**Background**

A maker of site-security equipment needs an autonomous surveillance drone, a multirotor that lives in a closed outdoor station. It takes off on an alarm or a timetable, patrols an industrial site with no pilot, lands and recharges. Customers fly it over staff and plant, so what happens after a failure matters as much as the pictures.

**Goals**

- Hover for 25 minutes at a take-off mass of 7.5 kg, on 1,470 W from a 22.2 V supply.
- Give daylight and thermal pictures, steady in flight, from 10 degrees above the horizon to straight down.
- Land under control after the loss of one motor or one battery.
- After anything worse, come down under a parachute at no more than 6 m/s. No single fault may both stop the rotors and disable the parachute.
- Let a technician on site change a failed motor or its electronics in 15 minutes with hand tools and no soldering.
- Let the rotors be made dead from the station or the remote control before anyone reaches the aircraft.

**Constraints**

- The station takes 1.1 m across, 1.0 m lengthwise and 0.3 m in height, with the rotors turning.
- Its charging plate meets the landing gear at four points, 250 mm apart sideways and 220 mm lengthwise, positive on the right as seen from the front. It gives 25.2 V and 20 A.
- Outdoor use all year, with flights in rain and several landings a day.
- 60 aircraft a year. This is a premium product: reliability comes before price, but tooling must pay back at that number.
- The maker has the usual workshops for metal, plastics, sheet and electronics, and suppliers for castings, forgings, mouldings, extrusions, printed parts, springs, rubber and circuit boards. It has no carbon-fibre lay-up; composite parts come from catalogues.

# The design

**What the station and the failures ask for**

The station limits the span, the failure rule sets the number of rotors, and hover time sets the battery. My mass estimate with metal arms is 8.3 kg, about 8.55 kg with cables, so I size loads on 8.3 kg (81 N), not on the wished 7.5 kg. I take three cases:

- hover, 81 N
- a hard landing at three weights on two feet, 3 × 81 / 2 = 122 N a leg
- the parachute's opening at about six weights, 500 N

**Eight rotors on four arms**

Four large rotors hover best, but losing one loses the aircraft. Six in a ring could be 353 mm across inside 1.1 × 1.0 m. They would sweep 0.59 m² against 0.43 m² for four stacked pairs and take about 15 % less ideal power. But when one stops, the opposite one must be throttled back too, and heading is hard to hold. Four coaxial pairs keep a rotor at every corner, so I pay the power.

The rotor axes stand 600 × 500 mm apart with 14.5 inch (368 mm) propellers. The discs span 968 × 868 mm.

**Thrust, torque and energy**

Each pair lifts 20.4 N through 0.106 m², ideally 180 W. With about half the electrical power reaching the air, and the electronics added, hover takes about 1,470 W. Two six-cell packs of 12 Ah hold 2 × 22.2 × 12 = 533 Wh, which is 22 minutes.

I estimate 17 kg of full thrust at 6,900 rpm. Torque follows thrust, so hover needs 0.52 × 8.3 / 17 = 0.25 N m of the motor's rated 0.36. If one motor stops, its partner gives 20.8 N at peak torque against the 20.4 N that its corner weighs, or 21.0 N with cables, when the other diagonal takes the rest: enough to land at once, not to patrol on, if the motor bears 1.4 times its rated torque for the whole descent; its heating must be worked out. A 16 inch propeller would fit the station and save power, but the same peak thrust would take about 0.57 N m, over the motor's 0.52. It needs a larger motor.

**Two packs, two power boards**

Each board feeds one motor on every arm, two of each sense, and heavy leads tie the boards together. One pack can give 120 A, its plug carries 90 A and hover takes 66 A, so either pack can bring the aircraft down. Losing a whole board leaves four rotors that lift no more than the weight, so the parachute fires.

A stop board with its own cell cuts the drives before it fires the canister. Its two pulse selectors and its watchdog have separate regulators. The radio's stop output takes the supply from all eight drives, and so does the key switch in the left flank, as seen from the front.

**Arms that cool their electronics**

A catalogue carbon tube is light, but two 25 mm wide controllers with a foam pad between them need a bore of about 37 mm, and a round wall gives their lids nothing flat to lie on. I use a rectangular A356 arm, 24 × 37 mm at the root and 31 × 45 mm at the tip, with 2 mm sides round the controllers. A foam pad presses both lids on the sides, in the rotors' wash. Full thrust of a pair, 42 N at 204 mm from the socket's inner end, makes 8.6 N m and at most about 4 MPa, so stiffness and castable walls set the thickness. At 240 arms a year I expect a wax die to pay, and investment casting gives the crank and the thin walls in one piece. Only the root's face and socket are milled, and the holes drilled.

Controllers, plugs and leads ride on a nylon sled screwed to the motor pod. Four screws at the arm's tip free the whole drive, and two plugs mate at the root as it slides home.

**A metal frame inside a skin**

A load-bearing printed shell would save plates but would tie the arms' alignment to nylon. Instead, four milled 6061 root blocks, 30 mm high, join a 2 mm lower and a 3 mm upper plate, both laser cut. Dowels aim the arms. The shells carry only themselves and light fittings: PA12, 1.6 mm thick, sintered and painted. Moulds would not pay at 60 sets, and thermoforming gives no bosses or lips.

**Coming down under the parachute**

The canister lies in the tail, and its bridle runs forward to a steel eyelet in a post on the upper plate. The shell takes none of the pull. With 500 N sideways at the eyelet's top, 49 mm above the post's foot, the 20 mm post sees 31 MPa. The eyelet's 8 mm neck and the 3 mm plate under the post have still to be calculated.

The eyelet stands about 31 mm behind the estimated centre of mass, so the aircraft hangs some 20 degrees nose down. At that angle the front feet are about 18 mm lower than the front blade tips, or 12 mm with 16 inch propellers, and should land first; at about 22 degrees the larger propellers would touch as soon as the feet. The rigid legs will probably break, and this stays open: sprung legs would add mass to every flight, so would the buyer rather replace legs after such a landing? What the packs strike once the legs give way must be settled before release.

**Camera ball**

The aircraft turns to point, so the gimbal needs only roll and tilt. Both are direct drives, with no gear play in the picture. Tilt needs about 0.003 N m for its rain seals, 0.002 N m to hold the head, whose centre of mass I estimate 2 mm behind the axis (0.11 kg × 9.81 × 2 mm), and under 0.001 N m to reach 120 degrees/s in 0.1 s. That makes about 0.006 of the 0.007 rated, without the drag of the leads or of cold seals; if these take the rest, the tilt motor must grow. Roll has 0.04 N m; the 0.17 kg it carries would take 0.008 N m if it sat 5 mm off axis. A 52 mm ball holds a thermal core and two small cameras but no optical zoom, so zoom is digital.

**Rain and charging**

Foam 1.5 mm thick, squeezed to 1 mm, lies in the shell seams. The bare boards are varnished, with their plugs and terminals masked; pan, tail, pods, arms and legs have drains. Charging current enters through plated brass feet and runs up inside the hollow legs to one keyed plug.

**Assembly and service**

1. Build the drives, camera, hull, deck and battery tray as separate groups.
2. Bolt the root blocks to the lower plate, lay the harness in their open grooves and close the deck.
3. Hang the power boards, then fit hull, legs and feet.
4. Slide on the arms; fit electronics, parachute, chin, camera and battery tray.
5. Close the upper shell, screw in the eyelet and fit the nose cover.
6. Plug in the packs with the main switch off and the key at safe, close the belly and fit the propellers last.

The packs and power boards are reached from below through the belly.

**Check against the brief**

- Station size: met; 968 × 868 mm, or 1,006 × 906 mm with 16 inch propellers, and about 250 mm high at the bridle.
- Mass 7.5 kg: missed; about 8.3 kg, 8.55 kg with cables. Metal arms and plates are the price of having no lay-up. The specification keeps 7.5 kg as the target. Will the buyer accept up to the parachute's 9 kg? That leaves 0.45 kg for larger motors, stiffer arms and a larger canopy, which must be weighed before the parachute is chosen.
- 25 minutes: missed; 22 minutes to empty at 8.3 kg, 21 with cables, about 18 with a reserve. Larger propellers (below) give about 23, less with their heavier motors. Packs for 25 to empty would make it about 9.0 kg and 1,500 W even before those motors, and heavier with a reserve, so it would need a parachute rated above 9 kg; does the buyer want that, or the shorter flight?
- 1,470 W at 22.2 V: the voltage is met; the power is an estimate for 8.3 kg, but missed with cables at about 1,530 W; larger propellers should take 1,530 × 14.5 / 16 = 1,390 W before the mass of their heavier motors, but about 1,500 W at 9 kg, which misses again; to be tested.
- Charging plate: met; feet at 250 × 220 mm, right side positive, with a charge module for 2 × 10 A at 25.2 V.
- Camera: met in a calm hover, with travel from 40 degrees up to 90 down. The view 10 degrees above the horizon holds to 40 - 10 = 30 degrees nose down; with 20 degrees of upward travel it would be lost beyond 10. Missed in fast flight or strong wind: more than 30 degrees nose down costs part of the view above the horizon, and braking nose up costs the view straight down. Downward the yoke stops the head at 94 degrees and must let it tilt further, by a lean still to be worked out. Steadiness is to be tested.
- Loss of one motor: only just enough thrust on paper, with next to no margin for wind; to be tested. It needs a larger motor with a 16 inch propeller, sized for wind, at a cost in mass.
- Loss of one battery: enough current on paper; to be tested.
- Parachute at 6 m/s: to be tested. The unit is rated for 5 m/s at 9 kg, but with 4.5 m² of canopy even 6 m/s at 8.55 kg needs a drag coefficient of about 0.85. A plain canopy's 0.75 gives 6.4 m/s, so for 9 kg it must grow to about 6.5 m², which gives 5.4 m/s. Its canister is full and must grow too, and the 500 N opening pull must be worked out again. The hanging angle is to be tested too.
- No common fault: missed at the main switch, the key switch and the stop board; if a switch moves, or any of the three fails as a whole, the rotors stop and the parachute is disabled. A locking lever and a key guard the switches. The parachute needs its own trigger, cell and key, sharing nothing with the rotors' stop circuit; how it cuts the drives first has to be worked out. No change asked for here is in the model yet; this one, the canopy, the motors, the arms, the camera's downward travel and the question of what the packs strike under the parachute hold up its release. The rest is to be tested with the firmware, which is separate work.
- Remote stop: provided in the circuits; to be tested.
- Drive change in 15 minutes: four screws free a whole drive; for a single motor the pod is opened as well. No soldering; to be timed.
- Rain: to be tested.
- Heat and cold all year: not shown; the temperatures of packs, motors and enclosed electronics must be worked out for summer and winter.
- Several landings a day: not shown; the nylon legs and their inserts need a sum for stress and fatigue at 122 N a leg.
- Price and tooling payback: not costed; the wax die's price must be set against the machining it saves on 240 arms a year before it is ordered.

The weakest spot is vibration. I estimate arm resonances at 68 to 88 Hz, and hover turns the rotors at about 81 Hz. Each propeller is balanced before it is fitted, and the frame still needs a run on a rig before it flies. The arms must also be stiffened clear of hover speed, about 67 Hz with 16 inch propellers.

design.py (build123d, millimetres) builds the pieces and their assembly, and ends with product, the parts list, where each made piece names the folder of its shop programs. Its other words: bodies: what moves as one, the first standing still; joins: how the copies of a body hold; joints: a tree, each at 0 in the pose drawn; cables: drawn only; order: each copy with the way it comes from, and how far; show: about six seconds of the product at work; yearly: how many are made in a year; spec: the ratings, loads, sizes and flows of such a product; drives: what moves each axis; balances: it walks, flies, swims or balances. Part 1 of 5:

FILE: design.py
"""Security drone: eight rotors in four coaxial pairs, a two-axis camera ball and a parachute. The nose points to -y."""

import math
from functools import cache
from types import SimpleNamespace

from build123d import *


UP, DOWN = (Align.CENTER, Align.CENTER, Align.MIN), (Align.CENTER, Align.CENTER, Align.MAX)


def mirrored(x, y):
    return [(-x, y), (x, y)]


def corners(x, y):
    return mirrored(x, -y) + mirrored(x, y)


def bolt_circle(diameter):
    return corners(diameter / 2 / math.sqrt(2), diameter / 2 / math.sqrt(2))


# Holes
CLEAR = {2: 2.4, 2.5: 2.9, 3: 3.4, 4: 4.5}  # for screws, by thread
CLINCH_HOLE = {2.5: 4.2, 3: 4.2, 4: 5.4}
INSERT_LENGTH = {2: 3, 2.5: 4, 3: 4, 4: 8, 8: 12}
TIP_ROOM = {2.5: 2, 3: 3, 4: 2}  # behind an insert, for the screw's tip
PITCH = {2: 0.4, 2.5: 0.45, 3: 0.5, 4: 0.7, 6: 0.75, 8: 1.25, 10: 1.5, 12: 0.75}  # M6 and M12 are the fine threads of the switches
SINK_D = 6.8  # countersink for ISO 10642 M3
GAP = 0.15  # each side of a sintered piece that slides over another
SHELL_CLEAR, SOCKET = 3.8, (9, 4.5, 4)  # M3 holes that lie far apart in a sintered shell; the keyed sockets of the bought modules
SHEET, BEND_R, UPPER_T = 2, 2, 3  # aluminium sheet; the upper plate takes the parachute's 500 N
SEAL_T, SEAL_GAP, DRAIN_D = 1.5, 1, 3  # the foam in the seams is squeezed by a third

# Rotor layout. Arms and root blocks are drawn along +x, measured from the aircraft's centre line.
TRACK, WHEELBASE = 600, 500
REACH = math.hypot(TRACK, WHEELBASE) / 2
SWEEP = math.degrees(math.atan2(WHEELBASE, TRACK))
HEADINGS = {"front left": 180 + SWEEP, "front right": -SWEEP, "rear right": SWEEP, "rear left": 180 - SWEEP}
BLADE_ANGLES = {"upper": (44, 148, 44, 149), "lower": (32, 133, 31, 136)}

# Propellers, 14.5 x 5 inch: the upper ones turn anticlockwise seen from above, the lower ones clockwise
PROP_HUB_D, PROP_HUB_T, PROP_SCREWS = 22, 2.5, mirrored(6, 0)
# radius, chord, leading edge ahead of and above the hub's underside, blade angle, thickness
BLADE = [(6, 16, 8, 1.2, 0, 2), (14, 16, 8, 1.5, 2, 2.2), (26, 18, 8, 3, 12, 2.6), (42, 27, 9, 4, 19, 2.8), (60, 36, 11, 4.5, 19, 2.8), (83, 34, 11, 4, 15, 2.5),
         (112, 28, 10, 3.2, 11.5, 2), (146, 20, 8, 2.4, 8.5, 1.6), (173, 13, 6, 1.8, 7, 1.2), (184, 7, 3, 1.4, 6, 0.9)]
CLAMP_D, CLAMP_T, CLAMP_BORE, CLAMP_CHAMFER = 21, 2.5, 4.1, 0.6

# Outrunner motors: bell, base, stator and shaft
ROTOR = SimpleNamespace(d=44.5, height=27, base=40, base_t=4, skirt=6.5, stator=40, stack=12, teeth=12, poles=14, shaft=4, bore=0, stud=5.5, tail=0, hub=17, hub_t=6,
                        bearing=(4, 11, 4), thread=3, circle=25, top_holes=PROP_SCREWS, fins=(19, 21))
ROLL = SimpleNamespace(d=35, height=15, base=32, base_t=3, skirt=3.5, stator=29, stack=5, teeth=12, poles=14, shaft=7, bore=5, stud=0, tail=4, hub=22, hub_t=3.5,
                       bearing=(7, 11, 3), thread=2.5, circle=22, top_holes=bolt_circle(16), fins=())

# Pods, about the rotor axis
POD_SEAM, POD_R, POD_WALL, POD_FLOOR = 181, 21.5, 2.2, 2.5
MOTOR_Z = {"upper": 200.5, "lower": 159.5}  # mounting faces
CUP_R = ROTOR.base / 2 + 0.3
COLLAR_R, COLLAR_FLARE, COLLAR_TOP = 23.3, (199, 203.5), 206.5
SKIRT_R, SKIRT_FLARE, SKIRT_BORE = 24.2, (166, 158), 22.9
SKIRT_CUT = ((12.5, 152), (6.5, 141))  # the skirt is cut away on the outer side
SEAT_BOSS, SEAT_FLANGE, SEAT_T, SEAT_BORE, SEAT_CHAMFER = (25, 4), (29, 5.5), 2, 12, 0.4  # motor seat: side and corner of boss and flange
SEAT_FLAT = 13  # the flange is cut back beside the lead slot, so that a motor's plug passes the bonded seat
SEAT_PROUD = 0.3  # the seat stands above the nylon by more than the nylon strays
LEAD_X, LEAD_PITCH, LEAD_SLOT, LEAD_SLOT_X = -17, 3, (8, 13), -15.5  # where the phase wires leave the motor; the slot passes their plug
POD_DRAINS, POD_DRAIN_WALL = [(0, -17.5), (0, 17.5)], 1.2  # two tubes lead the rain from the upper motor's cup down past the pod's inside
TONGUE, TONGUE_BORE, TONGUE_MOUTH = 24, (12, 26), (17, 8)  # the pod's spigot in the arm, its cable way, and the width and length of that way's flare
TIE_X, TIE_Y, TIE_SEAT, TIE_WELL = 347, 9.7, 165.5, 5  # two screws draw the drive sled and both halves of the spigot together
SILL_CHAMFER = 3.5  # where the cable way opens into the pod
COLLAR_BLEND, COLLAR_END = 2.5, -17  # beside the lower half the collar stops short of the barrel on a blunt edge
LENS_Z, LENS_SIZE, LENS_R, BEZEL = 179, (21, 42, 2.5), (22.5, 24.5), 1.4
LENS_SEAL = (1, 0.7)  # the lens is bonded to the lower half and lies on foam tape in the upper: thickness and gap
LIGHT_X, LIGHT_BACK, LIGHT_SIZE, LIGHT_SCREWS, LIGHT_PLUG = 18.5, 15, (14, 32, 1), mirrored(3.5, -12), 8  # light board
LEDS, LED_DIMPLE = [(0, -5.5), (0, 0), (0, 5.5)], (4, 0.7)  # a hollow in the lens spreads each lamp: radius and depth

# Arms
ARM_ROOT, ARM_TIP, CRANK, ARM_R = 152, 361, (186, 270), 6
ROOT_W, ROOT_H, ROOT_Z = 24, 37, 167
TIP_W, TIP_H, TIP_Z = 31, 45, 182.5
ARM_SIDE, ARM_FLANGE, ARM_INNER_R, ARM_LEAD_IN = 2, 1.6, 4, 0.6  # walls, and the chamfer in the tip
ARM_SOCKET = SimpleNamespace(depth=34, play=0.05, corner=3, stock=0.5)  # milled to fit the root block
ARM_CORES, ARM_NECK, ARM_DRAIN = (198, 246), 210, 204  # how far the cores reach from the tip and from the root, and where the floor starts to climb
ROOT_SCREWS, TIP_SCREWS = [(171, 160.5), (171, 175.5)], [(355, 174), (355, 191.5)]  # x, z on both sides
ESC, ESC_X, ESC_PAD = (52, 25, 9), 294, (36, 16, 12)  # a foam pad between two speed controllers presses their lids on the arm's walls, which the rotors cool
MR30, MR30_LENGTH, MR30_PITCH, MR30_Z = (5.4, 12), (5, 7), 3.5, 3.7  # a motor's plug: section, length in and out of the speed controller, contacts, height in it
PLUG_GRIP = 0.04
XT30, XT30_NOSE, XT30_LENGTH = (5.5, 16), (4, 14.4, 6), (13, 9)  # XT30(2+2): section, the plug's nose, length of socket and plug
XT30_PITCH, XT30_SHIFT, XT30_SIGNALS = 5, 1.25, 6  # its power contacts lie to one side of the middle and its signal contacts to the other
XT30_X, XT30_Z = 200, 171.5  # two pairs mate here as the arm slides on
SLED_WALL, SLED_KEEL, SLED_CRADLE = 1.5, 10, 16  # the drive sled, and the widths of its keel and of the controllers' cradle
SLED_NOSE, SLED_SHROUD, SLED_SLIT = (16.4, 19, 3), 5.5, 4  # holds both root plugs and enters the arm's neck; their leads slip in through the slit
SLED_GUSSET = 26  # two cheeks lead the plugs' force from the nose into keel and web
TANG_X, TANG_TOP = (334, 351), 168.5  # the sled's end lies in a step under the pod's spigot
PACK_WIRE, ROTOR_WIRE, THIN_WIRE, LIGHT_WIRE = 4.6, 3.5, 2.6, 1  # 12, 14, 16 and 28 AWG, silicone
PHASE_Y, LIGHT_WAY = 6.5, (2, 8)  # where the motors' and the light's wires pass the seal in the arm's tip
FOAM_GRIP, WIRE_GRIP = 0.7, 0.2  # a foam plug is larger than its opening on each side, and its holes are smaller than their wires

# Centre frame
BLOCK_H, BLOCK_W, BLOCK_X, BLOCK_TAPER = 30, 27, (85, 194), (122, 149)
SPIGOT_W, BLOCK_CHAMFER, BLOCK_R, BLOCK_BLEND, BLOCK_WAIST = 18, 2.5, 3, 6.5, (15.5, 10)
BLOCK_NOSE, BLOCK_STEP = (181, 185), 1  # between these the spigot steps in all round, and its nose enters the arm's neck as cast
GROOVE, BAY_W, BAY_R = (6, 23), 11.2, 2.6  # the arm screws end 1 mm short of the cable groove; the sockets lie in a bay at its outer end
BLOCK_POCKET_R = 4.5  # between the leg bolts and the arm screws the block is a thin-walled trough
BLOCK_POCKETS = [(121, 166, 3.5, GROOVE[1]), (132, 165, 4, 27)]  # start, end, wall and depth of its two steps; the first leaves a thick floor for the outer dowel
WIRE_ROOM = (12.6, 10)  # behind the sockets, for the solder cups and the wires' bend into the groove
INNER_BOLTS, BOLT_THREAD, HIP_X = [(90, -9), (90, 9)], 11, 114
OUTER_BOLTS, DOWELS, DOWEL, DOWEL_PROUD = [(116, -7), (116, 7)], [(90, 0), (128, 0)], (3, 8), 1.8  # the dowels aim the arm
BLOCK_Z = ROOT_Z - BLOCK_H / 2
LOWER_Z, UPPER_Z = BLOCK_Z - SHEET, BLOCK_Z + BLOCK_H
DECK = UPPER_Z + UPPER_T
PLATE_R, LOBE_W = 4, 29
UPPER_LOBE = [(86, LOBE_W / 2), (BLOCK_TAPER[0], LOBE_W / 2)]  # one side of a plate's lobe at a root block
LOWER_LOBE = [*UPPER_LOBE, (134, 11.5)]  # it backs the whole top of the leg
LOWER_EDGE = [(58, -122), (63, -100), (63, -86)], [(76, -16), (98, -8), (98, 8), (76, 16)], [(63, 86), (63, 100), (58, 128)]  # right edge: ahead of, between and behind the arms
UPPER_EDGE = [(22, -117), (22, -164), (36, -164), (36, -120), (63, -101), (63, -86)], [], [(63, 86), (63, 100), (44, 117), (42, 130)]  # its front is a fork that carries the computer
BOW_WAY, PACK_WAYS, PLATE_GROMMET = (-35, -109), mirrored(42, 108), SimpleNamespace(hole=16, panel=SHEET, bore=12, d=21, flange=2)  # leads pass the lower plate with their plugs on
LOWER_WINDOWS = [(0, 0, 86, 164), (0, 0, 104, 84)]  # x, y, width, length; the power boards and all their plugs are reached through them
UPPER_WINDOWS = [(0, -35, 44, 44), (0, -21, 84, 16), (-31, -14, 22, 30), (31, -14, 22, 30), (0, 89, 48, 42), (0, 97, 76, 26), (-60, 0, 18, 40), (0, -95, 80, 14)]  # the parachute's post stands on a whole cross beam
RISER = (66, 22, 12)  # cable window in the upper plate at each arm: place along the arm, length, width

# Fuselage
WALL = 1.6
# y, crown height; half width and height of the spine's edge, valley, shoulder, waist and bilge; keel height; roundness in per cent
FUSELAGE = [
    (-127, 212, 66, 204, 69, 191, 90, 165, 91, 151, 69, 122, 122, 0),
    (-104, 219, 67, 211, 71, 196, 97, 169, 98, 150, 79, 122, 122, 0),
    (-78, 225, 67, 217, 73, 202, 109, 178, 107, 148, 85, 122, 122, 0),
    (-50, 230, 66, 222, 75, 205, 115, 181, 110, 146, 86, 122, 122, 0),
    (0, 236, 62, 228, 75, 206, 116, 181, 110, 146, 86, 122, 122, 0),
    (52, 238, 57, 230, 74, 206, 116, 181, 110, 146, 86, 122, 122, 0),
    (78, 238, 53, 230, 69, 203, 105, 174, 104, 147, 84, 122, 122, 10),
    (105, 238, 49, 230, 64, 206, 84, 177, 84, 149, 68, 122, 122, 35),
    (140, 237, 43, 230, 59, 210, 66, 181, 61, 151, 43, 125, 122, 75),
    (190, 236, 33, 231, 52, 211, 58, 183, 50, 155, 30, 133, 128, 100),
    (244, 235, 27, 230, 47, 210, 54, 183, 47, 156, 27, 136, 129, 100),
]
BLENDS = [(0.8, 0.1), (0.25, 0.6), (0.35, 0.14), (0.25, 0.3), (0.25, 0.1), (0.05, 0.5)]  # share of each flank that the corners at its two ends round off
FULL_BLEND = 0.46
BOW, STERN, KEEL = FUSELAGE[0][0], FUSELAGE[-1][0], FUSELAGE[0][12]
SEAM = 0.2
STUB = [(100, 60, 138, 191, 12), (114, 46, 140, 190, 9), (127, 34, 143, 188, 7.5), (140, 27, 147, 186, 6.5), (ARM_ROOT - SEAL_GAP, ROOT_W, 148.5, 185.5, ARM_R)]  # x, width, bottom, top, corner
PARTING, TAIL_STEP = 156, (115, 150)  # hull to upper shell; it climbs to the canister's axis at the tail
TAIL_RAKE = ((184, 236), (STERN + 2, 198))  # the shell is cut back over the canister
RAKE_TRIM = 2  # the feather edge that this leaves on the inner skin is cut off square
LIP, LIP_T, NOSE_LIP = 3, 1.6, 6
BULKHEAD_Y, BULKHEAD_T, TAIL_SEAL, TAIL_DRAINS = 180, 3, (2, 1.4, 9), [(0, 186), (0, 211)]  # shuts the tail round the canister; the foam's thickness, gap and width
BOSS_D, BOSS_FLOOR, WELL_D = 9, 4, 6.5
HULL_SCREWS = mirrored(52, -116) + mirrored(92, 0) + mirrored(50, 121)  # lower plate to hull
SHELL_SCREWS = corners(99, 32) + mirrored(72, 106)  # hull to upper shell
INLET, INLET_SIZE, BAFFLE = (54, 127.5), (24, 5), 4  # a baffle stands behind each inlet to keep rain out
MOUTH, MOUTH_GRIP = (50, 40, 6), 1.5  # the opening behind the gimbal: width, height, corner; its seal is larger all round
FIN_X, FIN_LENGTH, FIN_BOTTOM = 82, 54, 172  # the ribs that carry the radio aerials
SPINE_SCREWS, SPINE_SEAT, SPINE_WASHER = mirrored(31.5, 7), 232.5, (5, 2.5, 0.5)
EYELET_Y, EYELET_Z, EYELET_PANEL = 35, 237, 1.5
GLAND, GLAND_GRIP = (6, 5, 1), 0.3  # a rubber insert seals the cords in the eyelet: its seat, length and depth under the top; its squeeze
EYELET = SimpleNamespace(d=14, height=7, chamfer=0.6, thread=10, length=12, relief=(8, 2.5), bore=4.5, mouth=8, pins=mirrored(5.5, 0), pin=(1.5, 2.5))  # only its head shows
BRIDLE_D, BRIDLE_XS, BRIDLE_END = 2, (-1.2, 1.2), (7.5, 8)  # both cords are potted in one end piece under the eyelet
BRIDLE_SEAL = (22, 4, 2.8)  # diameter, thickness, and gap between the post and the shell
POST = SimpleNamespace(d=20, flange=40, t=4, chamfer=0.5, foot=1.5, thread=18, screws=bolt_circle(31))  # takes the parachute's pull from the eyelet to the upper plate
POST_H = EYELET_Z - EYELET_PANEL - BRIDLE_SEAL[2] - DECK

# Switch bay in the left flank, far from the parachute's muzzle; the stop button stands on the station, so that no hand goes between driven rotors
SWITCH_BAY, SWITCH_X, SWITCH_Y, SWITCH_Z, SWITCH_PANEL = (52, 24, 18, 4), -102, 14, 135, 2  # length, height, depth, corner; the panel's face
TOGGLE = SimpleNamespace(bush=6, length=7, case=(13.2, 17, 9.7), poles=3, nut=(8, 2))  # main switch
KEY_SWITCH = SimpleNamespace(bush=12, length=5, case=(14, 14, 12), poles=2, nut=(14, 2.5), flats=11)  # arms the parachute
SWITCH_TAGS = (4.7, 4.2)  # pitch and length

# Nose
NOSE_SEAM, NOSE_CLEAR = FUSELAGE[1][0], 101
NOSE_RISE = 5  # degrees that its lower edge climbs toward the tip
NOSE = [(154, 112), (161, 109), (168, 105), (175, 100), (182, 96), (189, 92), (196, 89), (203, 86), (210, 84), (217, 82), (224, 80)]  # height at the seam, length
NOSE_CROWN = [(-230, 176), (-188, 191), (-146, 206), (NOSE_SEAM, FUSELAGE[1][1]), (-62, 230)]
NOSE_EDGE_R = 6
NOSE_SCREW, NOSE_SCREW_RISE = (91.5, -115, 171.5), 40  # the screw's seat; it stands square to the skin, so that a driver passes over the front arm
NOSE_GRIP, NOSE_LUG, NOSE_POST_X = 3, 7.5, 83  # the cover under the screw's head; the chin's lug and its post
CHIN_TOP, CHIN_BOTTOM, CHIN_DEPTH = (97, 110, 0), (100, 152, 44), 5.5  # half width, length, set-back of the ellipse's centre
CHIN_LAND = 1.2  # its rim stands upright under the nose cover
CHIN_SCREWS, CHIN_NOTCH, CHIN_PAD = mirrored(72, -112), (124, 40), (15, 14, 4)
CHIN_RIB_X, CHIN_RIB_T, CHIN_RIB = 66, 2.4, [(-1, 1), (-1, 10), (-23, 14), (-62, 4), (-62, 1)]  # the ribs carry the nose out over the bow wall

# Belly pan: half outlines at its rim and at its floor
PAN_RIM = [(37, -125), (69, -118), (77, -100), (77, 85), (66, 107), (41, 134)]
PAN_FLOOR = [(37, -125), (69, -106), (70, -90), (71, 86), (65, 106), (39, 132)]
PAN_BOTTOM, PAN_TOP, PAN_CORNER, PAN_FRONT = 89, KEEL - 0.5, 4, PAN_RIM[0][1]
PAN_SCREW_X, PAN_SCREW_Z, PAN_SCREWS = 31.5, 97, mirrored(29, 122)
PAN_SEAM_X, PAN_SEAM = 36.5, (0.8, 1.4, 7)  # a short seam at each end of its front face
PAN_SLOT, PAN_SLOT_Y, PAN_SLOT_RIM, PAN_DRAINS = (24, 12), -109, 4, mirrored(36, -118) + mirrored(64, -98)  # a rim keeps water out of the landing camera's housing
VENTS = (5, 8, 4, 38)  # under the fan: count, pitch, width, length
HOUSING = [(62, 24, 46), (72, 57, 54), (PAN_BOTTOM, 57, 62)]  # landing camera housing: height, width, length
HOUSING_SCREWS, LANDING_Y, LANDING_LENS, LANDING_BODY = mirrored(21, -115), -112, (18, 14), (19, 19, 9)
RANGER_Y, RANGER, HOUSING_DRAIN_Y = -90, (18, 12, 8), -99
BELLY_SOCKET, BELLY_SOCKET_Z, BELLY_PLUGS = (26, 9, 8), 102, mirrored(6, 0)  # on the gimbal bracket, where the pan's two leads are unplugged

# Legs: half spacings, height, width and depth of the section
FOOT_D, FOOT_T, FOOT_CHAMFERS = 32, 2.5, (0.5, 1)
FOOT_STUD, FOOT_RELIEF, FOOT_CUP = (8, 12), (6, 2.5), (3.5, 8)  # diameter and length of each; the cup takes a 3.5 mm bullet plug
FOOT_PINS, FOOT_PIN_D = mirrored(7, 0), 3  # for a pin spanner, under the leg
BULLET_SLEEVE, BULLET_SLIT, BULLET_GRIP = (4.5, 8), 0.5, 0.1  # the plug's four leaves spring in by the last
ANKLE, KNEE = (125, 110, FOOT_T, 19, 18), (125, 110, 58, 22, 20)
HIP = (HIP_X * math.cos(math.radians(SWEEP)), HIP_X * math.sin(math.radians(SWEEP)), LOWER_Z, 25, 27)
LEG_R, LEG_WALL, LEG_SOLID, LEG_FUNNEL = 3, 2, (20, 14), 10  # solid lengths at foot and hip
LEG_WAY, LEG_WAY_XS, LEG_NOTCH = 5.5, (115, 109), (3.2, 5)  # the charge lead's way to the top, along the arm, and out under the lower plate
LEG_PILOT_X, LEG_PILOT = 119, (5.8, 3.8, 1.6)  # a cone that enters the lower plate

# Battery
PACK, PACK_X, PACK_Y, PACK_R = (62, 168, 50), 33, 0, 6  # the packs lie far enough aft that the feet land first under the parachute
XT90, XT90_Z, XT90_LENGTH = (10.5, 21), 15, (8, 18)  # the socket in the pack's rear face: size, height, and the plug's length in and out of it
XT90_PIN, XT90_PITCH, XT90_GRIP, XT90_HANDLE = 4.5, 10.9, 0.1, (9, 3)  # the split pins spring in by the third; a finger draws the plug by its handle
TRAY_Z, TRAY, PAD_T = 93, [(64, -99), (64, 98), (37, 128.5)], 2
TRAY_WINDOWS = [(x, PACK_Y + y, 38, 40) for x in (-PACK_X, PACK_X) for y in (-52, 0, 52)]
PLUG_WINDOWS = [(x, y, 21, 29) for x, y in mirrored(PACK_X, 100)]
PILLARS, PILLAR_D, PILLAR_THREAD, PILLAR_CHAMFER = corners(56, 92), 8, 10, 0.5
SLEEVE = (20, 7.8)  # the pack squeezes 2 mm of foam at each end, so packs of 165 to 171 fit
PILLAR_L = LOWER_Z - TRAY_Z - SHEET
STRAP_YS, STRAP = (PACK_Y - 26, PACK_Y + 26), (12, 1)
FAN_Y, FAN = 107, SimpleNamespace(side=40, depth=10, bore=37.4, hub=21, blades=7, screws=[(-16, -16), (16, 16)])

# Boards and electronics
BOARD_T = 1.6
POWER_SIZE, POWER_Y, POWER_HOLES, POWER_POST = (72, 78), 41, mirrored(31.5, -34.5) + mirrored(12, 35), 10
PACK_TERMINALS, ESC_PLUG_X, ESC_PLUG_YS, CHARGE_PLUG_Y = mirrored(8, -32), 26.5, (7, 24), -9  # M4 terminals, minus and plus; XT30 contacts
RAIL_12V, RAIL_STOP, RAIL_COMPUTER, RAIL_5V, SWITCH_PLUG = [(30.5, -26.5), (30.5, -19)], (29.5, -11.5), (30.5, -4), (-21.5, -34), (21.5, -34)
STOP_SIZE, STOP_Y, STOP_HOLES, STOP_POST = (100, 56), 80, corners(46, 24), 10
PILOT_PLUG, SUPPLY_PLUG, ARM_PLUG, LINK_PLUG = (11.5, -23.5), (32, -23.5), (46, 7), (35, -14.5)  # each is mirrored; the last takes the radio on the left and the cell on the right
ARMING_PLUG, FIRING_PLUG = (-11, 23), (4, 23)
CHARGER, CHARGER_Y, CHARGER_EARS, CHARGER_OUTLET = (48, 28, 12), 100, 29, 8
MINI_FIT, MINI_FIT_LENGTH, MINI_FIT_PITCH, MINI_FIT_LATCH, MINI_FIT_Y = (9.6, 9.6), (9, 10), 4.2, (4, 2.5), 103  # the feet's four-pole plug, under the charge module
COMPUTER, COMPUTER_Y, COMPUTER_THREAD, COMPUTER_HOLES = (86, 56, 16), -134, 8, corners(29, 24.5)  # the 58 x 49 pattern of single-board computers
RADIO, RADIO_X, RADIO_Y, RADIO_EARS = (36, 34, 12), 28, -82, 22
AERIAL = (44, 12, 1)
DAMPER_D, DAMPER_H = 8, 8
BALL_DAMPER = SimpleNamespace(d=12, wall=0.8, neck=6, bore=3.5, head=9, head_t=1.5)
AUTOPILOT, AUTOPILOT_X, AUTOPILOT_Y, AUTOPILOT_TRAY, AUTOPILOT_DAMPERS = (38, 55, 15), 20, -19, (80, 78), corners(30, 33)
SHELF, SHELF_Y, SHELF_Z, GNSS = (76, 42), -5, 217, (36, 36, 10)
CELL, CELL_X = (20, 32, 5), 60

# Parachute
CANISTER_D, CANISTER_Z, CANISTER_Y, CANISTER_CAP, CANISTER_BASE = 98, 183, (135, 246), 4, 8
CANISTER_SCREWS, SADDLE_Y = mirrored(24, 16) + [(0, 32)], 205  # x, and height over its axis
STAY, STAY_FOOT, STAY_SCREWS, STAY_TIES = (80, 38), 24, mirrored(31, 118), mirrored(17.5, 118)  # canister bracket; two of its screws tie both plates
SPACERS, SPACER_M, SPACER_FLATS, SPACER_THREAD, SPACER_DEPTH = PILLARS + STAY_TIES, 3, 5.5, 6, 10
SPACER_UNDERCUT = 1.5 * PITCH[SPACER_M]
IGNITER_PLUG, CANISTER_WALL, CANISTER_DRAIN = (8, 12), 1.5, 8  # the drain lies so far behind the mouth
BRIDLE_NOTCH, BRIDLE_LIP, BRIDLE_ENTRY = (7, 12), 1.5, 9.5  # a grommet fills the notch, and leaves with the cords, which enter at 45 degrees so far behind the mouth

# Camera gimbal, about the ball's centre: it rolls about y and tilts about x
BALL, BALL_R, HEAD_R, HEAD_W, CHEEK_GAP = (0, -201, 125), 26, 25.5, 29, 1
CHEEK_X, CHEEK_T, COVER_WALL, COVER_END = HEAD_W / 2 + CHEEK_GAP, 3, 1.2, 26
CHEEK_SEAL, YOKE_DRAIN_Y = (23, 20), 40  # narrow foam rings with a PTFE face wipe the head's sides, with about 0.0016 N m each
YOKE_LENGTH, YOKE_WALL, YOKE_THROAT, YOKE_SWING, YOKE_BACK = 50, 2, 17.5, 26.5, 3  # the throat stops the lens bezels at 94 degrees down and 90 up
BASE_D, BASE_FLAT, BASE_T, BASE_BACK, CUP_D, CUP_BORE, BASE_BORE = 65, 26, 5, 72, 48, 45, 13
ROLL_Y, GIMBAL_DAMPERS, BASE_CHAMFERS, BASE_SEAT = BASE_BACK - BASE_T, bolt_circle(40), (0.5, 1), (5, 2)  # the last: counterbores for the motor screws
BRACKET_Y, BRACKET_W, BRACKET_FLANGE, BRACKET_EARS, BRACKET_SCREWS = BALL[1] + BASE_BACK + DAMPER_H, 46, 20, (74, 10), mirrored(16, -107)
ROLL_STOP, STOP_LUG = 20, (3.4, 3, 6)  # a screw in the base and a lug on the yoke meet just past the roll range: radius, size
HUB_FLANGE, HUB_PILOT, HUB_SEAT, HUB_BORE, HUB_SCREWS, HUB_LEAD_IN, HUB_MOUTH = (25, 1.5), 14.96, 6, 3, mirrored(10.5, 0), 0.3, 1  # tilt hubs
CHEEK_BORE, HUB_JOURNAL, HUB_COLLAR = 15, 4.98, (7.6, 0.85)  # both cheeks are reamed in line; stator and reader stop on the collar
COVER_LIP = (15.1, 1.2, 1)  # a ridge on each cheek locates its cover: radius, width, height
TILT_BEARING, TILT_FLANGE, RECESS = (5, 8, 2.5), (9.2, 0.6), (19, 4.5)  # flanged ball bearing MF85; the head's recess for motor and encoder
RECESS_STEP, RECESS_LEAD_IN, TILT_FLOAT = (17, 0.8), 0.4, 0.6  # the rings stop on the step; the right bearing locates the head and the left one floats
BOND = 0.03  # play of a round seat that is bonded
TILT_STATOR, TILT_STACK, HUB_WAYS, HUB_WAY_D = 14.5, (11.2, 15.1), [(0, -5.2), (0, 5.2)], 2  # with two holes for the leads
LEAD_SLEEVE = (2.1, 1.4)  # lines the hole for the tilt motor's or the encoder's lead
BASE_WAY, BASE_WAY_D = (0, -13.5), 3  # for the roll motor's leads
CONTROLLER = (30, 6, 3)  # the gimbal controller: diameter, bore, thickness
CONTROLLER_NOTCH, CONTROLLER_SOCKET, CONTROLLER_SOCKET_R = (5, 9), (5, 3, 3.5), 6  # the roll motor's lead passes the notch to a socket on the free face
FACE_Y, FACE_FRONT, FACE_SCREWS, FACE_THREAD = -14, -24.5, [*mirrored(10, -15), (0, 17.5)], 6
FLAT_Y, FACE_STOP = FACE_Y + SEAL_GAP, 4.2  # the head's flat; a boss round each screw sets the squeeze of the gasket on it
POCKET, POCKET_R, POCKET_DRAIN = (14.6, 25, 28), 4.2, 2  # in the head: width, height, depth
THERMAL_Z, THERMAL_BEZEL, THERMAL, THERMAL_LENS = -4, 24, (13, 8), (12, 6)  # side and length of the core, diameter and length of its lens; only the lens shows
EYES, EYE_BEZEL, EYE_FRONT, EYE, EYE_LENS = mirrored(7.4, 12), 13.5, -23, (8.5, 4), (7.6, 4)  # the daylight cameras, likewise
LENS_SETBACK, CAMERA_PLAY, CAMERA_BOARD = (2.5, 0.8), 0.2, (14, 22, 3)  # of the large and the small lenses; the board lies on the pocket's floor


def between(a, b, share):
    return a + (b - a) * share


def row_at(y):
    """The fuselage's row at y, on curves that pass through the given rows and never overshoot them."""
    rates = [[(v - u) / (b[0] - a[0]) for u, v in zip(a, b)] for a, b in zip(FUSELAGE, FUSELAGE[1:])]
    slopes = [rates[0], *([2 * p * q / (p + q) if p * q > 0 else 0 for p, q in zip(a, b)] for a, b in zip(rates, rates[1:])), rates[-1]]
    k = max([0] + [i for i, row in enumerate(FUSELAGE[:-1]) if row[0] <= y])
    step = FUSELAGE[k + 1][0] - FUSELAGE[k][0]
    t = (y - FUSELAGE[k][0]) / step
    return [(1 + 2 * t) * (1 - t) ** 2 * a + t * (1 - t) ** 2 * step * p + t * t * (3 - 2 * t) * b + t * t * (t - 1) * step * q
            for a, b, p, q in zip(FUSELAGE[k], FUSELAGE[k + 1], slopes[k], slopes[k + 1])]


def frame_at(y, wall=0.0):
    """Corners of the right half of the section at y, from ridge to keel, moved in by wall, and the blends between them."""
    _, crown, *sizes, keel, roundness = row_at(y)
    blends = [[between(share, FULL_BLEND, roundness / 100) for share in pair] for pair in BLENDS]
    ridge = (crown - blends[0][0] * sizes[1] / 2) / (1 - blends[0][0] / 2)
    points = [Vector(x, y, z) for x, z in [(0, ridge), *zip(sizes[::2], sizes[1::2]), (0, keel)]]
    if not wall:
        return points, blends
    runs = [b - a for a, b in zip(points, frame_at(y + 1)[0])]
    flanks = []
    for k in range(len(points) - 1):
        along = (points[k + 1] - points[k]).normalized()
        inward = Vector(along.Z, 0, -along.X)
        flanks.append((inward, wall * math.hypot(1, inward.dot(runs[k] + runs[k + 1]) / 2)))
    moves = [Vector(0, 0, flanks[0][1] / flanks[0][0].Z)]
    moves += [(n * s + m * t) / (1 + n.dot(m)) for (n, s), (m, t) in zip(flanks, flanks[1:])]
    moves += [Vector(0, 0, flanks[-1][1] / flanks[-1][0].Z)]
    return [corner + move for corner, move in zip(points, moves)], blends


def outline_at(y, wall=0.0):
    """The whole section at y: straight flanks with a blend round every corner."""
    half, blends = frame_at(y, wall)
    points = half + [Vector(-p.X, p.Y, p.Z) for p in half[-2:0:-1]]
    shares = blends + [pair[::-1] for pair in blends[::-1]]
    flanks = [(between(a, b, s), between(b, a, t)) for a, b, (s, t) in zip(points, points[1:] + points[:1], shares)]
    return Wire([edge for k, corner in enumerate(points) for edge in (Edge.make_bezier(flanks[k - 1][1], corner, flanks[k][0]), Edge.make_line(*flanks[k]))])


def half_width(y, z):
    return max(p.X for edge in outline_at(y).edges() for p in edge.intersect(Plane.XY.offset(z)) or [] if isinstance(p, Vertex))


def rounded_section(x, width, bottom, top, corner, wall=0.0):
    """A rounded rectangle across x."""
    with BuildSketch(Plane.YZ.offset(x)) as section:
        with Locations((0, (bottom + top) / 2)):
            RectangleRounded(width - 2 * wall, top - bottom - 2 * wall, corner - wall)
    return section.sketch.face()


@cache
def fuselage(wall=0.0):
    """The body with its four arm stubs; with wall, the room inside it, which is open at the tail and at the stubs."""
    first, last, count = BOW + wall, STERN + wall / 2, 33
    stubs = [rounded_section(x + wall / 4, *sizes, wall) for x, *sizes in STUB]
    with BuildPart() as stub:
        loft(stubs)
    with BuildPart() as body:
        add(Solid.make_loft([outline_at(between(first, last, k / (count - 1)), wall) for k in range(count)]))
        with Locations([Rot(0, 0, heading) for heading in HEADINGS.values()]):
            add(stub.part)
    return body.part


def nose_plane(z):
    """A plane through the nose's seam at height z, climbing toward the tip."""
    return Plane(Pos(0, NOSE_SEAM, z) * Rot(-NOSE_RISE, 0, 0))


@cache
def nose_body(wall=0.0):
    """Elliptic flanks under a cambered crown; with wall, the room inside."""
    with BuildPart() as crown:
        (ridge, edge, *_), blends = frame_at(NOSE_SEAM)
        blend, brim = between(ridge, edge, blends[0][0]), between(ridge, edge, 2)
        for y, z in NOSE_CROWN:
            with BuildSketch(Plane.XZ.offset(-y).shift_origin((0, y, z - FUSELAGE[1][1] - wall))):
                with BuildLine():
                    Bezier((-blend.X, blend.Z), (0, ridge.Z), (blend.X, blend.Z))
                    Polyline((blend.X, blend.Z), (brim.X, brim.Z), (brim.X, KEEL), (-brim.X, KEEL), (-brim.X, brim.Z), (-blend.X, blend.Z))
                make_face()
        loft()
    spine, valley = frame_at(NOSE_SEAM)[0][1:3]
    with BuildPart() as nose:
        for z, length in NOSE:
            width = half_width(NOSE_SEAM, z) if z < spine.Z - 5 else between(valley.X, spine.X, (z - valley.Z) / (spine.Z - valley.Z))
            with BuildSketch(nose_plane(z)):
                Ellipse(length - 1.2 * wall, width - 1.3 * wall, rotation=90)
        loft()
        add(crown.part, mode=Mode.INTERSECT)
        split(bisect_by=Plane.XZ.offset(-NOSE_SEAM + SEAM - wall), keep=Keep.TOP)
        fillet(nose.edges().filter_by(lambda e: e.center().Y < NOSE_SEAM - 5 and e.center().Z > NOSE_CROWN[0][1]), NOSE_EDGE_R - wall)
    return nose.part


def both_sides(half):
    return half + [(-x, y) for x, y in half[::-1]]


def at_height(points, z):
    return [(x, y, z) for x, y in points]


def on_arms(points):
    """Points of one arm, repeated on all four, in the aircraft's x and y."""
    return [tuple((Rot(0, 0, heading) * Pos(x, y)).position)[:2] for heading in HEADINGS.values() for x, y in points]


def facing(point, way):
    """A place whose z axis points the given way."""
    return Location(Plane(origin=point, z_dir=way))


def insert_holes(places, thread):
    """Holes for heat-set inserts, along -z of each place."""
    with Locations(places):
        Cylinder((thread + 1) / 2, INSERT_LENGTH[thread] + TIP_ROOM[thread], align=DOWN, mode=Mode.SUBTRACT)


def tap_holes(places, thread, depth):
    """Blind threads along -z of each place, drilled four pitches deeper."""
    with Locations(places):
        Cylinder(thread / 2, depth, align=DOWN, mode=Mode.SUBTRACT)
        Cylinder((thread - PITCH[thread]) / 2, depth + 4 * PITCH[thread], align=DOWN, mode=Mode.SUBTRACT)


def holes(points, diameter):
    """Round holes in the sketch that is open."""
    with Locations(points):
        Circle(diameter / 2, mode=Mode.SUBTRACT)


def windows(rows):
    for x, y, width, length in rows:
        with Locations((x, y)):
            RectangleRounded(width, length, PLATE_R, mode=Mode.SUBTRACT)


def turned(profile):
    """A solid of revolution about z from (radius, z) points."""
    with BuildPart() as solid:
        with BuildSketch(Plane.XZ):
            Polygon(*profile, align=None)
        revolve(axis=Axis.Z)
    return solid.part


# ---- Fuselage


def above_parting(lift=0.0):
    with BuildPart() as block:
        with BuildSketch(Plane.YZ.shift_origin((0, 0, lift))):
            Polygon((-300, PARTING), (TAIL_STEP[0], PARTING), (TAIL_STEP[1], CANISTER_Z), (300, CANISTER_Z), (300, 300), (-300, 300), align=None)
        extrude(amount=200, both=True)
    return block.part


def nose_room():
    """All that lies ahead of the nose's seam and above the chin's underside."""
    with BuildPart() as block:
        with Locations(nose_plane(PARTING - CHIN_DEPTH).location):
            Box(2 * NOSE_CLEAR, 300, 120, align=UP)
        split(bisect_by=Plane.XZ.offset(-NOSE_SEAM))
    return block.part


def pan_outline(half, z, inset=0.0):
    with BuildSketch(Plane.XY.offset(z)) as outline:
        Polygon(*both_sides(half), align=None)
        if inset:
            offset(amount=-inset, kind=Kind.INTERSECTION)
        fillet(outline.vertices(), PAN_CORNER)
    return outline.sketch.face()


def leg_section(level, hand, inset=0.0):
    x, y, z, width, depth = level
    with BuildSketch(Plane((hand * x, y, z))) as section:
        RectangleRounded(width - 2 * inset, depth - 2 * inset, max(LEG_R - inset, 1))
    return section.sketch.face()


def level_between(a, b, z):
    return [between(u, v, (z - a[2]) / (b[2] - a[2])) for u, v in zip(a, b)]


def mouth():
    """The opening through which the gimbal's dampers pass."""
    with BuildPart() as opening:
        with BuildSketch(Plane((0, BOW - 1, BALL[2]), x_dir=(1, 0, 0), z_dir=(0, 1, 0))):
            RectangleRounded(*MOUTH)
        extrude(amount=12)
    return opening.part


def bulkhead():
    """Closes the tail round the canister, in the hull and in the upper shell."""
    with BuildPart() as plate:
        with BuildSketch(Plane((0, BULKHEAD_Y, CANISTER_Z), x_dir=(1, 0, 0), z_dir=(0, 1, 0))):
            Circle(CANISTER_D)
            Circle(CANISTER_D / 2 + TAIL_SEAL[1], mode=Mode.SUBTRACT)
        extrude(amount=BULKHEAD_T / 2, both=True)
    return plate.part


def switch_bay(start, end, wall=0.0):
    """The bay's outline, moved in by wall, between two depths behind the panel's face."""
    length, height, _, corner = SWITCH_BAY
    with BuildPart() as bay:
        with BuildSketch(Plane.YZ.offset(SWITCH_X + start)):
            with Locations((0, SWITCH_Z)):
                RectangleRounded(length - 2 * wall, height - 2 * wall, corner - wall)
        extrude(amount=end - start)
    return bay.part


SWITCHES = [Location(Plane((SWITCH_X, y, SWITCH_Z), x_dir=(0, 0, 1), z_dir=(-1, 0, 0))) for y in (-SWITCH_Y, SWITCH_Y)]  # main, arming


def make_hull():
    chin_seats = [nose_plane(PARTING - CHIN_DEPTH).location * Pos(x, y - NOSE_SEAM) for x, y in CHIN_SCREWS]
    with BuildPart() as fittings:
        with Locations(at_height(HULL_SCREWS[2:], LOWER_Z)):
            Cylinder(BOSS_D / 2, LOWER_Z - KEEL + 1, align=DOWN)
        with Locations(at_height(HULL_SCREWS[:2], LOWER_Z)):  # these two hang on the bow wall, over the battery hatch
            Cylinder(BOSS_D / 2, 14, align=DOWN)
            Box(BOSS_D - 2, 12, 14, align=(Align.CENTER, Align.MAX, Align.MAX))
        with Locations(chin_seats):
            with Locations((0, 0, 3)):
                Cylinder(BOSS_D / 2, 35, align=DOWN)
        with Locations(at_height(SHELL_SCREWS, PARTING + 1)):
            Cylinder(WELL_D / 2 + WALL, PARTING - KEEL + 2, align=DOWN)
        with Locations((0, SADDLE_Y, CANISTER_Z - 12)):  # saddle under the canister
            Box(130, 3, 60, align=DOWN)
        with Locations((0, SADDLE_Y, CANISTER_Z)):
            Cylinder(CANISTER_D / 2 + SEAM, 5, rotation=(90, 0, 0), mode=Mode.SUBTRACT)
        add([bulkhead(), switch_bay(-SWITCH_BAY[2], SWITCH_PANEL)])
    with BuildPart() as room:
        add([fuselage(WALL), switch_bay(1, SWITCH_BAY[2] + 1, SWITCH_PANEL)])
        add(fittings.part, mode=Mode.SUBTRACT)
    lip_x = half_width(-40, PARTING) - WALL - 3 * GAP
    with BuildPart() as hull:
        add(fuselage())
        add(switch_bay(0, SWITCH_BAY[2]))
        extrude(pan_outline(PAN_RIM, PAN_TOP), amount=12, dir=(0, 0, 1))  # a flat seat for the belly pan
        add(room.part, mode=Mode.SUBTRACT)
        add([above_parting(-SEAL_GAP), nose_room(), switch_bay(-SWITCH_BAY[2], 0, SWITCH_PANEL)], mode=Mode.SUBTRACT)
        with Locations(at_height(SHELL_SCREWS, PARTING)):  # the upper shell stops on these, and so sets the seals' squeeze
            Cylinder(BOSS_D / 2, 2 * SEAL_GAP, align=DOWN)
        with Locations(at_height(mirrored(lip_x - LIP_T / 2, 0), PARTING + LIP)):  # lips that locate the upper shell and shed rain
            Box(LIP_T, 80, 2 * LIP + 1, align=DOWN)
        with Locations(at_height(mirrored(lip_x, 0), PARTING - 2 * SEAL_GAP)):
            Box(2.4, 80, LIP, align=DOWN)
        extrude(pan_outline(PAN_RIM, KEEL + 1, WALL + 1), amount=LIP + 1, dir=(0, 0, -1))  # battery hatch with its lip
        extrude(pan_outline(PAN_RIM, KEEL + 3 * WALL, WALL + 1 + LIP_T), amount=12, dir=(0, 0, -1), mode=Mode.SUBTRACT)
        add(mouth(), mode=Mode.SUBTRACT)
        with BuildSketch(Plane((0, BOW - 1, INLET[1]), x_dir=(1, 0, 0), z_dir=(0, 1, 0))):  # cooling air inlets
            with Locations(mirrored(INLET[0], 0)):
                SlotOverall(*INLET_SIZE)
        extrude(amount=WALL + 2, mode=Mode.SUBTRACT)
        with Locations([(x, BOW + BAFFLE + 0.5, KEEL + 1) for x, _ in mirrored(*INLET)]):
            Box(INLET_SIZE[0] + 2, 1.2, 2 * INLET_SIZE[1], align=UP)
        for hand in (1, -1):  # the legs pass through
            with BuildPart(mode=Mode.PRIVATE) as way:
                extrude(leg_section((*level_between(KNEE, HIP, PARTING + 1)[:3], *HIP[3:]), hand, -0.6), amount=60, dir=(hand * (KNEE[0] - HIP[0]), KNEE[1] - HIP[1], KNEE[2] - HIP[2]))
            add([way.part, way.part.rotate(Axis.Z, 180)], mode=Mode.SUBTRACT)
        insert_holes(at_height(HULL_SCREWS, LOWER_Z) + chin_seats, 3)
        with Locations(at_height(SHELL_SCREWS, PARTING - BOSS_FLOOR)):
            Cylinder(WELL_D / 2, 40, align=DOWN, mode=Mode.SUBTRACT)
            Cylinder(SHELL_CLEAR / 2, 3 * BOSS_FLOOR, mode=Mode.SUBTRACT)
        with BuildSketch(Plane(SWITCHES[0])):
            with Locations((0, 2 * SWITCH_Y)):  # two flats take the key's torque
                Circle(KEY_SWITCH.bush / 2 + GAP)
                Rectangle(KEY_SWITCH.flats + 2 * GAP, 2 * KEY_SWITCH.bush, mode=Mode.INTERSECT)
            Circle(TOGGLE.bush / 2 + GAP)
        extrude(amount=-SWITCH_PANEL, mode=Mode.SUBTRACT)
        with Locations(at_height(TAIL_DRAINS, KEEL + 6)):
            Cylinder(DRAIN_D / 2, 10, mode=Mode.SUBTRACT)
    return hull.part


@cache
def seam_seals():
    """Foam strips on the hull's edge, from nose to tail: the left ones, then the right ones."""
    with BuildPart() as slab:
        add(above_parting(-SEAL_GAP))
        add([above_parting(SEAL_T - SEAL_GAP), nose_room()], mode=Mode.SUBTRACT)
    with BuildPart() as strips:
        add(fuselage())
        add(slab.part, mode=Mode.INTERSECT)
        add(fuselage(WALL), mode=Mode.SUBTRACT)
    return sorted(strips.solids(), key=lambda strip: (strip.center().X > 0, strip.center().Y))


def nose_band(outer, inner, front, back):
    """A band between two depths under the nose cover's skin, over its whole width."""
    with BuildPart() as band:
        add(nose_body(outer))
        with Locations((0, NOSE_SEAM - front, PARTING + LIP)):
            Box(2 * NOSE_CLEAR, front - back, 100, align=(Align.CENTER, Align.MIN, Align.MIN), mode=Mode.INTERSECT)
        add(nose_body(inner), mode=Mode.SUBTRACT)
    return band.part


def make_nose_seal():
    return nose_band(WALL + SEAL_GAP - SEAL_T, WALL + SEAL_GAP, NOSE_LIP - 0.5, 1.5)


def rake_trim():
    """The inner skin's outline on the tail's rake, moved up the slope and sunk square to it."""
    top, end = (Vector(0, y, z) for y, z in TAIL_RAKE)
    uphill = (top - end).normalized()
    rake = Plane(top, x_dir=(1, 0, 0), z_dir=uphill.cross(Vector(1, 0, 0)))
    with BuildPart() as trim:
        opening = section(fuselage(WALL), rake, mode=Mode.PRIVATE).faces().sort_by(SortBy.AREA)[-1]
        extrude(opening.moved(Pos(uphill * RAKE_TRIM)), amount=2 * RAKE_TRIM, dir=-rake.z_dir)
    return trim.part


def make_upper_shell():
    with BuildPart() as fittings:
        with Locations(at_height(SHELL_SCREWS, PARTING - 1)):
            Cylinder(BOSS_D / 2, 60, align=UP)
        with Locations(at_height(SPINE_SCREWS, SHELF_Z + SHEET)):
            Cylinder(BOSS_D / 2, 25, align=UP)
        with Locations(at_height(mirrored(FIN_X + WALL / 2, 0), FIN_BOTTOM)):
            Box(WALL, FIN_LENGTH, 40, align=UP)
        with Locations((0, EYELET_Y, EYELET_Z - EYELET_PANEL)):
            Cylinder(BRIDLE_SEAL[0] / 2 + 1, 6, align=UP)
        add(bulkhead())
    with BuildPart() as room:
        add(fuselage(WALL))
        add(fittings.part, mode=Mode.SUBTRACT)
    with BuildPart() as lip:  # reaches under the nose cover and carries its seal
        extrude(Face(outline_at(NOSE_SEAM, WALL / 2)) - Face(outline_at(NOSE_SEAM, WALL + SEAL_GAP + LIP_T + 1)), amount=LIP_T + 0.4, dir=(0, 4, 1))
        split(bisect_by=Plane.XY.offset(PARTING + LIP - 1))
        add(nose_band(WALL + SEAL_GAP, WALL + SEAL_GAP + LIP_T, NOSE_LIP, -1))
    with BuildPart() as shell:
        add(fuselage())
        add(room.part, mode=Mode.SUBTRACT)
        add(above_parting(), mode=Mode.INTERSECT)
        add(nose_room(), mode=Mode.SUBTRACT)
        add(lip.part)
        with BuildSketch(Plane.YZ):
            Polygon(*TAIL_RAKE, (TAIL_RAKE[1][0], 260), (TAIL_RAKE[0][0], 260), align=None)
        extrude(amount=70, both=True, mode=Mode.SUBTRACT)
        add(rake_trim(), mode=Mode.SUBTRACT)
        insert_holes([facing(point, (0, 0, -1)) for point in at_height(SHELL_SCREWS, PARTING)], 3)
        with Locations(at_height(SPINE_SCREWS, SPINE_SEAT)):
            Cylinder(2.6, 6, align=UP, mode=Mode.SUBTRACT)
            Cylinder(CLEAR[2.5] / 2, 25, align=DOWN, mode=Mode.SUBTRACT)
        with Locations((0, EYELET_Y, EYELET_Z)):  # clear of the eyelet, so that the shell takes none of the parachute's pull
            Cylinder(EYELET.d / 2 + 1, 10, mode=Mode.SUBTRACT)
    return shell.part


def nose_screw_places(depth=0.0):
    rise = math.radians(NOSE_SCREW_RISE)
    return [facing((side * NOSE_SCREW[0], *NOSE_SCREW[1:]), (side * math.cos(rise), 0, math.sin(rise))) * Pos(0, 0, -depth) for side in (-1, 1)]


def make_nose_cover():
    with BuildPart() as room:
        add(nose_body(WALL))
        with Locations(nose_screw_places(NOSE_GRIP)):
            Cylinder(4, 12, align=UP, mode=Mode.SUBTRACT)
    with BuildPart() as nose:
        add(nose_body())
        split(bisect_by=nose_plane(PARTING))
        add(room.part, mode=Mode.SUBTRACT)
        with Locations(nose_screw_places()):
            Cylinder(2.6, 10, align=UP, mode=Mode.SUBTRACT)
            Cylinder(CLEAR[2.5] / 2, 12, mode=Mode.SUBTRACT)
    return nose.part

def make_chin_fairing():
    floor = nose_plane(PARTING - CHIN_DEPTH)
    with BuildPart() as chin:
        for plane, (width, length, back) in ((floor, CHIN_BOTTOM), (nose_plane(PARTING - CHIN_LAND), CHIN_TOP), (nose_plane(PARTING), CHIN_TOP)):
            with BuildSketch(plane):
                with Locations((0, back)):
                    Ellipse(length, width, rotation=90)
        loft(ruled=True)
        for plane, (width, length, back) in ((floor.offset(WALL), CHIN_BOTTOM), (nose_plane(PARTING + 1), CHIN_TOP)):
            with BuildSketch(plane):
                with Locations((0, back)):
                    Ellipse(length - LIP, width - LIP - 1, rotation=90)
        loft(mode=Mode.SUBTRACT)
        split(bisect_by=Plane.XZ.offset(-NOSE_SEAM + SEAM))
        with Locations(floor.location):
            Box(*CHIN_NOTCH, 20, mode=Mode.SUBTRACT)
            with Locations([(x, y - NOSE_SEAM) for x, y in CHIN_SCREWS]):
                Box(*CHIN_PAD, align=UP)
                Cylinder(CLEAR[3] / 2, 10, mode=Mode.SUBTRACT)
        with BuildSketch(*(Plane(floor.location * Plane.YZ.offset(x).location) for x in (-CHIN_RIB_X, CHIN_RIB_X))):
            Polygon(*CHIN_RIB, align=None)
        extrude(amount=CHIN_RIB_T / 2, both=True)
        with BuildSketch(Plane.XZ.offset(-NOSE_SCREW[1])):  # a post with a lug for each of the nose cover's screws
            with Locations(mirrored(NOSE_POST_X, PARTING - CHIN_DEPTH + 1.5)):
                Rectangle(NOSE_LUG, NOSE_SCREW[2] - PARTING + CHIN_DEPTH - NOSE_GRIP, align=(Align.CENTER, Align.MIN))
        extrude(amount=4, both=True)
        with Locations(nose_screw_places(NOSE_GRIP)):
            Cylinder(NOSE_LUG / 2, NOSE_LUG, align=DOWN)
        insert_holes(nose_screw_places(NOSE_GRIP), 2.5)
    return chin.part


def pan_screw_places(y):
    return [facing((x, y, z), (0, -1, 0)) for x, z in mirrored(PAN_SCREW_X, PAN_SCREW_Z)]


def make_belly_pan():
    top, floor = PAN_TOP + 1, PAN_BOTTOM + WALL
    half_at = lambda z: [tuple(between(u, v, (z - PAN_BOTTOM) / (PAN_TOP - PAN_BOTTOM)) for u, v in zip(a, b)) for a, b in zip(PAN_FLOOR, PAN_RIM)]
    with BuildPart() as pan:
        loft([pan_outline(PAN_FLOOR, PAN_BOTTOM), pan_outline(PAN_RIM, PAN_TOP)])
        loft([pan_outline(half_at(z), z, WALL) for z in (floor, top)], mode=Mode.SUBTRACT)
        add(mouth(), mode=Mode.SUBTRACT)
        with Locations(at_height(mirrored(PAN_SEAM_X, PAN_FRONT), PAN_BOTTOM)):
            Box(*PAN_SEAM, align=UP, mode=Mode.SUBTRACT)
        with Locations(pan_screw_places(PAN_FRONT + 1)):
            Cylinder(3.5, BRACKET_Y - PAN_FRONT - 1, align=DOWN)
            Cylinder(CLEAR[2.5] / 2, 10, mode=Mode.SUBTRACT)
        with Locations(at_height(PAN_SCREWS, TRAY_Z)):
            Cylinder(BOSS_D / 2, TRAY_Z - PAN_BOTTOM - 1, align=DOWN)
            Cylinder(CLEAR[2.5] / 2, 10, mode=Mode.SUBTRACT)
        for grow, mode in ((2 * WALL, Mode.ADD), (0, Mode.SUBTRACT)):  # for the landing camera's and range finder's plugs
            with BuildSketch(Plane((0, PAN_SLOT_Y, PAN_BOTTOM))):
                SlotOverall(PAN_SLOT[0] + grow, PAN_SLOT[1] + grow)
            extrude(amount=WALL + PAN_SLOT_RIM, mode=mode)
        with BuildSketch(Plane.XY.offset(PAN_BOTTOM)):
            with Locations(HOUSING_SCREWS):
                Circle(CLEAR[3] / 2)
            with Locations(PAN_DRAINS):
                Circle(DRAIN_D / 2)
            with Locations((0, FAN_Y)):  # air outlets, which also drain the pan
                with GridLocations(VENTS[1], 0, VENTS[0], 1):
                    SlotOverall(VENTS[3], VENTS[2], rotation=90)
        extrude(amount=WALL, mode=Mode.SUBTRACT)
    return pan.part


def make_landing_camera_housing():
    with BuildPart() as housing:
        for inset, mode in ((0, Mode.ADD), (WALL, Mode.SUBTRACT)):
            for (z, width, length), lift in zip(HOUSING, (inset, inset / 2, 0)):
                with BuildSketch(Plane((0, PAN_FRONT + length / 2, z + lift))):
                    RectangleRounded(width - 2 * inset + lift, length - 2 * inset, LEG_R - inset)
            loft(ruled=True, mode=mode)
        with Locations(at_height(HOUSING_SCREWS, PAN_BOTTOM)):
            Cylinder(BOSS_D / 2, 20, align=DOWN)
        insert_holes(at_height(HOUSING_SCREWS, PAN_BOTTOM), 3)
        with Locations((0, LANDING_Y, HOUSING[0][0])):
            Cylinder(LANDING_LENS[0] / 2 + GAP, 2 * WALL, mode=Mode.SUBTRACT)
        with Locations((0, RANGER_Y, HOUSING[0][0])):
            Box(RANGER[0] - 4, RANGER[1] - 4, 2 * WALL, mode=Mode.SUBTRACT)
        with Locations((0, HOUSING_DRAIN_Y, HOUSING[0][0])):
            Cylinder(DRAIN_D / 2, 2 * WALL, mode=Mode.SUBTRACT)
    return housing.part


def leg_way():
    """Levels of the charge lead's way through the leg's solid top."""
    return [(*on_arms([(x, 0)])[2], z, LEG_WAY + 2, LEG_WAY + 2) for x, z in zip(LEG_WAY_XS, (LOWER_Z - LEG_SOLID[1], LOWER_Z))]


def leg(hand):
    """The rear right leg, and with hand = -1 the rear left; each also serves diagonally opposite."""
    top = Rot(0, 0, HEADINGS["rear right" if hand > 0 else "rear left"]) * Pos(0, 0, LOWER_Z)
    hollow = level_between(ANKLE, KNEE, LEG_SOLID[0]), KNEE, level_between(KNEE, HIP, LOWER_Z - LEG_SOLID[1] - LEG_FUNNEL)
    with BuildPart() as part:
        loft([leg_section(level, hand) for level in (ANKLE, KNEE, HIP)], ruled=True)
        loft([leg_section(level, hand, LEG_WALL) for level in hollow] + [leg_section(level, hand, 1) for level in leg_way()], ruled=True, mode=Mode.SUBTRACT)
        with Locations((hand * ANKLE[0], ANKLE[1], FOOT_T)):
            Cylinder((FOOT_STUD[0] + 1) / 2, LEG_SOLID[0], align=UP, mode=Mode.SUBTRACT)  # for the foot's insert
        with Locations(facing((hand * ANKLE[0], ANKLE[1], FOOT_T + FOOT_STUD[1] + DRAIN_D / 2 + 0.5), (0, -1, 0))):
            Cylinder(DRAIN_D / 2, ANKLE[4], align=UP, mode=Mode.SUBTRACT)
        with Locations(top * Pos(LEG_WAY_XS[1], 0)):
            Box(HIP[3], *LEG_NOTCH, align=(Align.MAX, Align.CENTER, Align.MAX), mode=Mode.SUBTRACT)
        with Locations(top * Pos(LEG_PILOT_X, 0)):
            Cone(LEG_PILOT[0] / 2, LEG_PILOT[1] / 2, LEG_PILOT[2], align=UP)
        insert_holes([top * Pos(x, y) for x, y in OUTER_BOLTS], 4)
    return part.part


def make_leg_a():
    return leg(1)


def make_leg_b():
    return leg(-1)


# ---- Arms and pods


def arm_section(x, hollow=False, inset=0.0):
    """The arm's outline at x, or that of its bore; the crank eases from the root's to the tip's."""
    t = min(max((x - CRANK[0]) / (CRANK[1] - CRANK[0]), 0), 1)
    t = t * t * (3 - 2 * t)
    side, flange, corner = (ARM_SIDE + inset, ARM_FLANGE + inset, ARM_INNER_R - inset) if hollow else (0, 0, ARM_R)
    z, height = between(ROOT_Z, TIP_Z, t), between(ROOT_H, TIP_H, t)
    return rounded_section(x, between(ROOT_W, TIP_W, t) - 2 * side, z - height / 2 + flange, z + height / 2 - flange, corner)


def socket_section(x, grow):
    """The root block's spigot with round corners, grown all round."""
    return rounded_section(x, SPIGOT_W + 2 * grow, BLOCK_Z - grow, UPPER_Z + grow, ARM_SOCKET.corner + max(grow, 0))


def side_screw_places(points, width):
    return [facing((x, side * width / 2, z), (0, side, 0)) for x, z in points for side in (-1, 1)]


ROOT_SCREW_PLACES, TIP_SCREW_PLACES = side_screw_places(ROOT_SCREWS, ROOT_W), side_screw_places(TIP_SCREWS, TIP_W)


def arm_outside():
    crank = [arm_section(between(*CRANK, k / 10)) for k in range(11)]
    with BuildPart() as body:
        loft(crank)
        extrude(crank[0], amount=CRANK[0] - ARM_ROOT, dir=(-1, 0, 0))
        extrude(crank[-1], amount=ARM_TIP - SEAM - CRANK[1], dir=(1, 0, 0))
    return body.part


def arm_cores():
    """The bore as it is cast, with stock in the socket: one core leaves by the root and one by the tip."""
    neck, floor = socket_section(ARM_NECK, -ARM_SOCKET.stock), TIP_Z - TIP_H / 2 + ARM_FLANGE
    boxes = lambda start, end: [(x, arm_section(x, True).bounding_box()) for x in (between(start, end, k / 6) for k in range(7))]
    width, top = SPIGOT_W - 2 * ARM_SOCKET.stock, UPPER_Z - ARM_SOCKET.stock
    climb = [neck, *(rounded_section(x, width, box.min.Z, top, ARM_SOCKET.corner) for x, box in boxes(ARM_NECK, ARM_CORES[1])[1:])]
    crank = [rounded_section(x, box.size.Y, floor, box.max.Z, ARM_INNER_R) for x, box in boxes(ARM_CORES[0], CRANK[1])]
    with BuildPart() as root:
        extrude(neck, amount=ARM_NECK - ARM_ROOT, dir=(-1, 0, 0))
        loft(climb, ruled=True)
    with BuildPart() as tip:
        loft(crank, ruled=True)
        extrude(crank[-1], amount=ARM_TIP - SEAM - CRANK[1], dir=(1, 0, 0))
        loft([arm_section(ARM_TIP - SEAM - ARM_LEAD_IN, True), arm_section(ARM_TIP - SEAM, True, -ARM_LEAD_IN)], ruled=True)
    return root.part, tip.part


def make_arm():
    with BuildPart() as arm:
        add(arm_outside())
        add(arm_cores(), mode=Mode.SUBTRACT)
        extrude(socket_section(ARM_ROOT, ARM_SOCKET.play), amount=ARM_SOCKET.depth, dir=(1, 0, 0), mode=Mode.SUBTRACT)
        with Locations(ROOT_SCREW_PLACES + TIP_SCREW_PLACES):
            CounterSinkHole(CLEAR[3] / 2, SINK_D / 2, depth=4, counter_sink_angle=90)
        with Locations((ARM_DRAIN, 0, ROOT_Z)):
            Cylinder(DRAIN_D / 2, ROOT_H, align=DOWN, mode=Mode.SUBTRACT)
    return arm.part


def across_arm(x, y=0.0, z=ROOT_Z):
    """A place whose z points out along the arm and whose y points up."""
    return Location(Plane((x, y, z), x_dir=(0, 1, 0), z_dir=(1, 0, 0)))
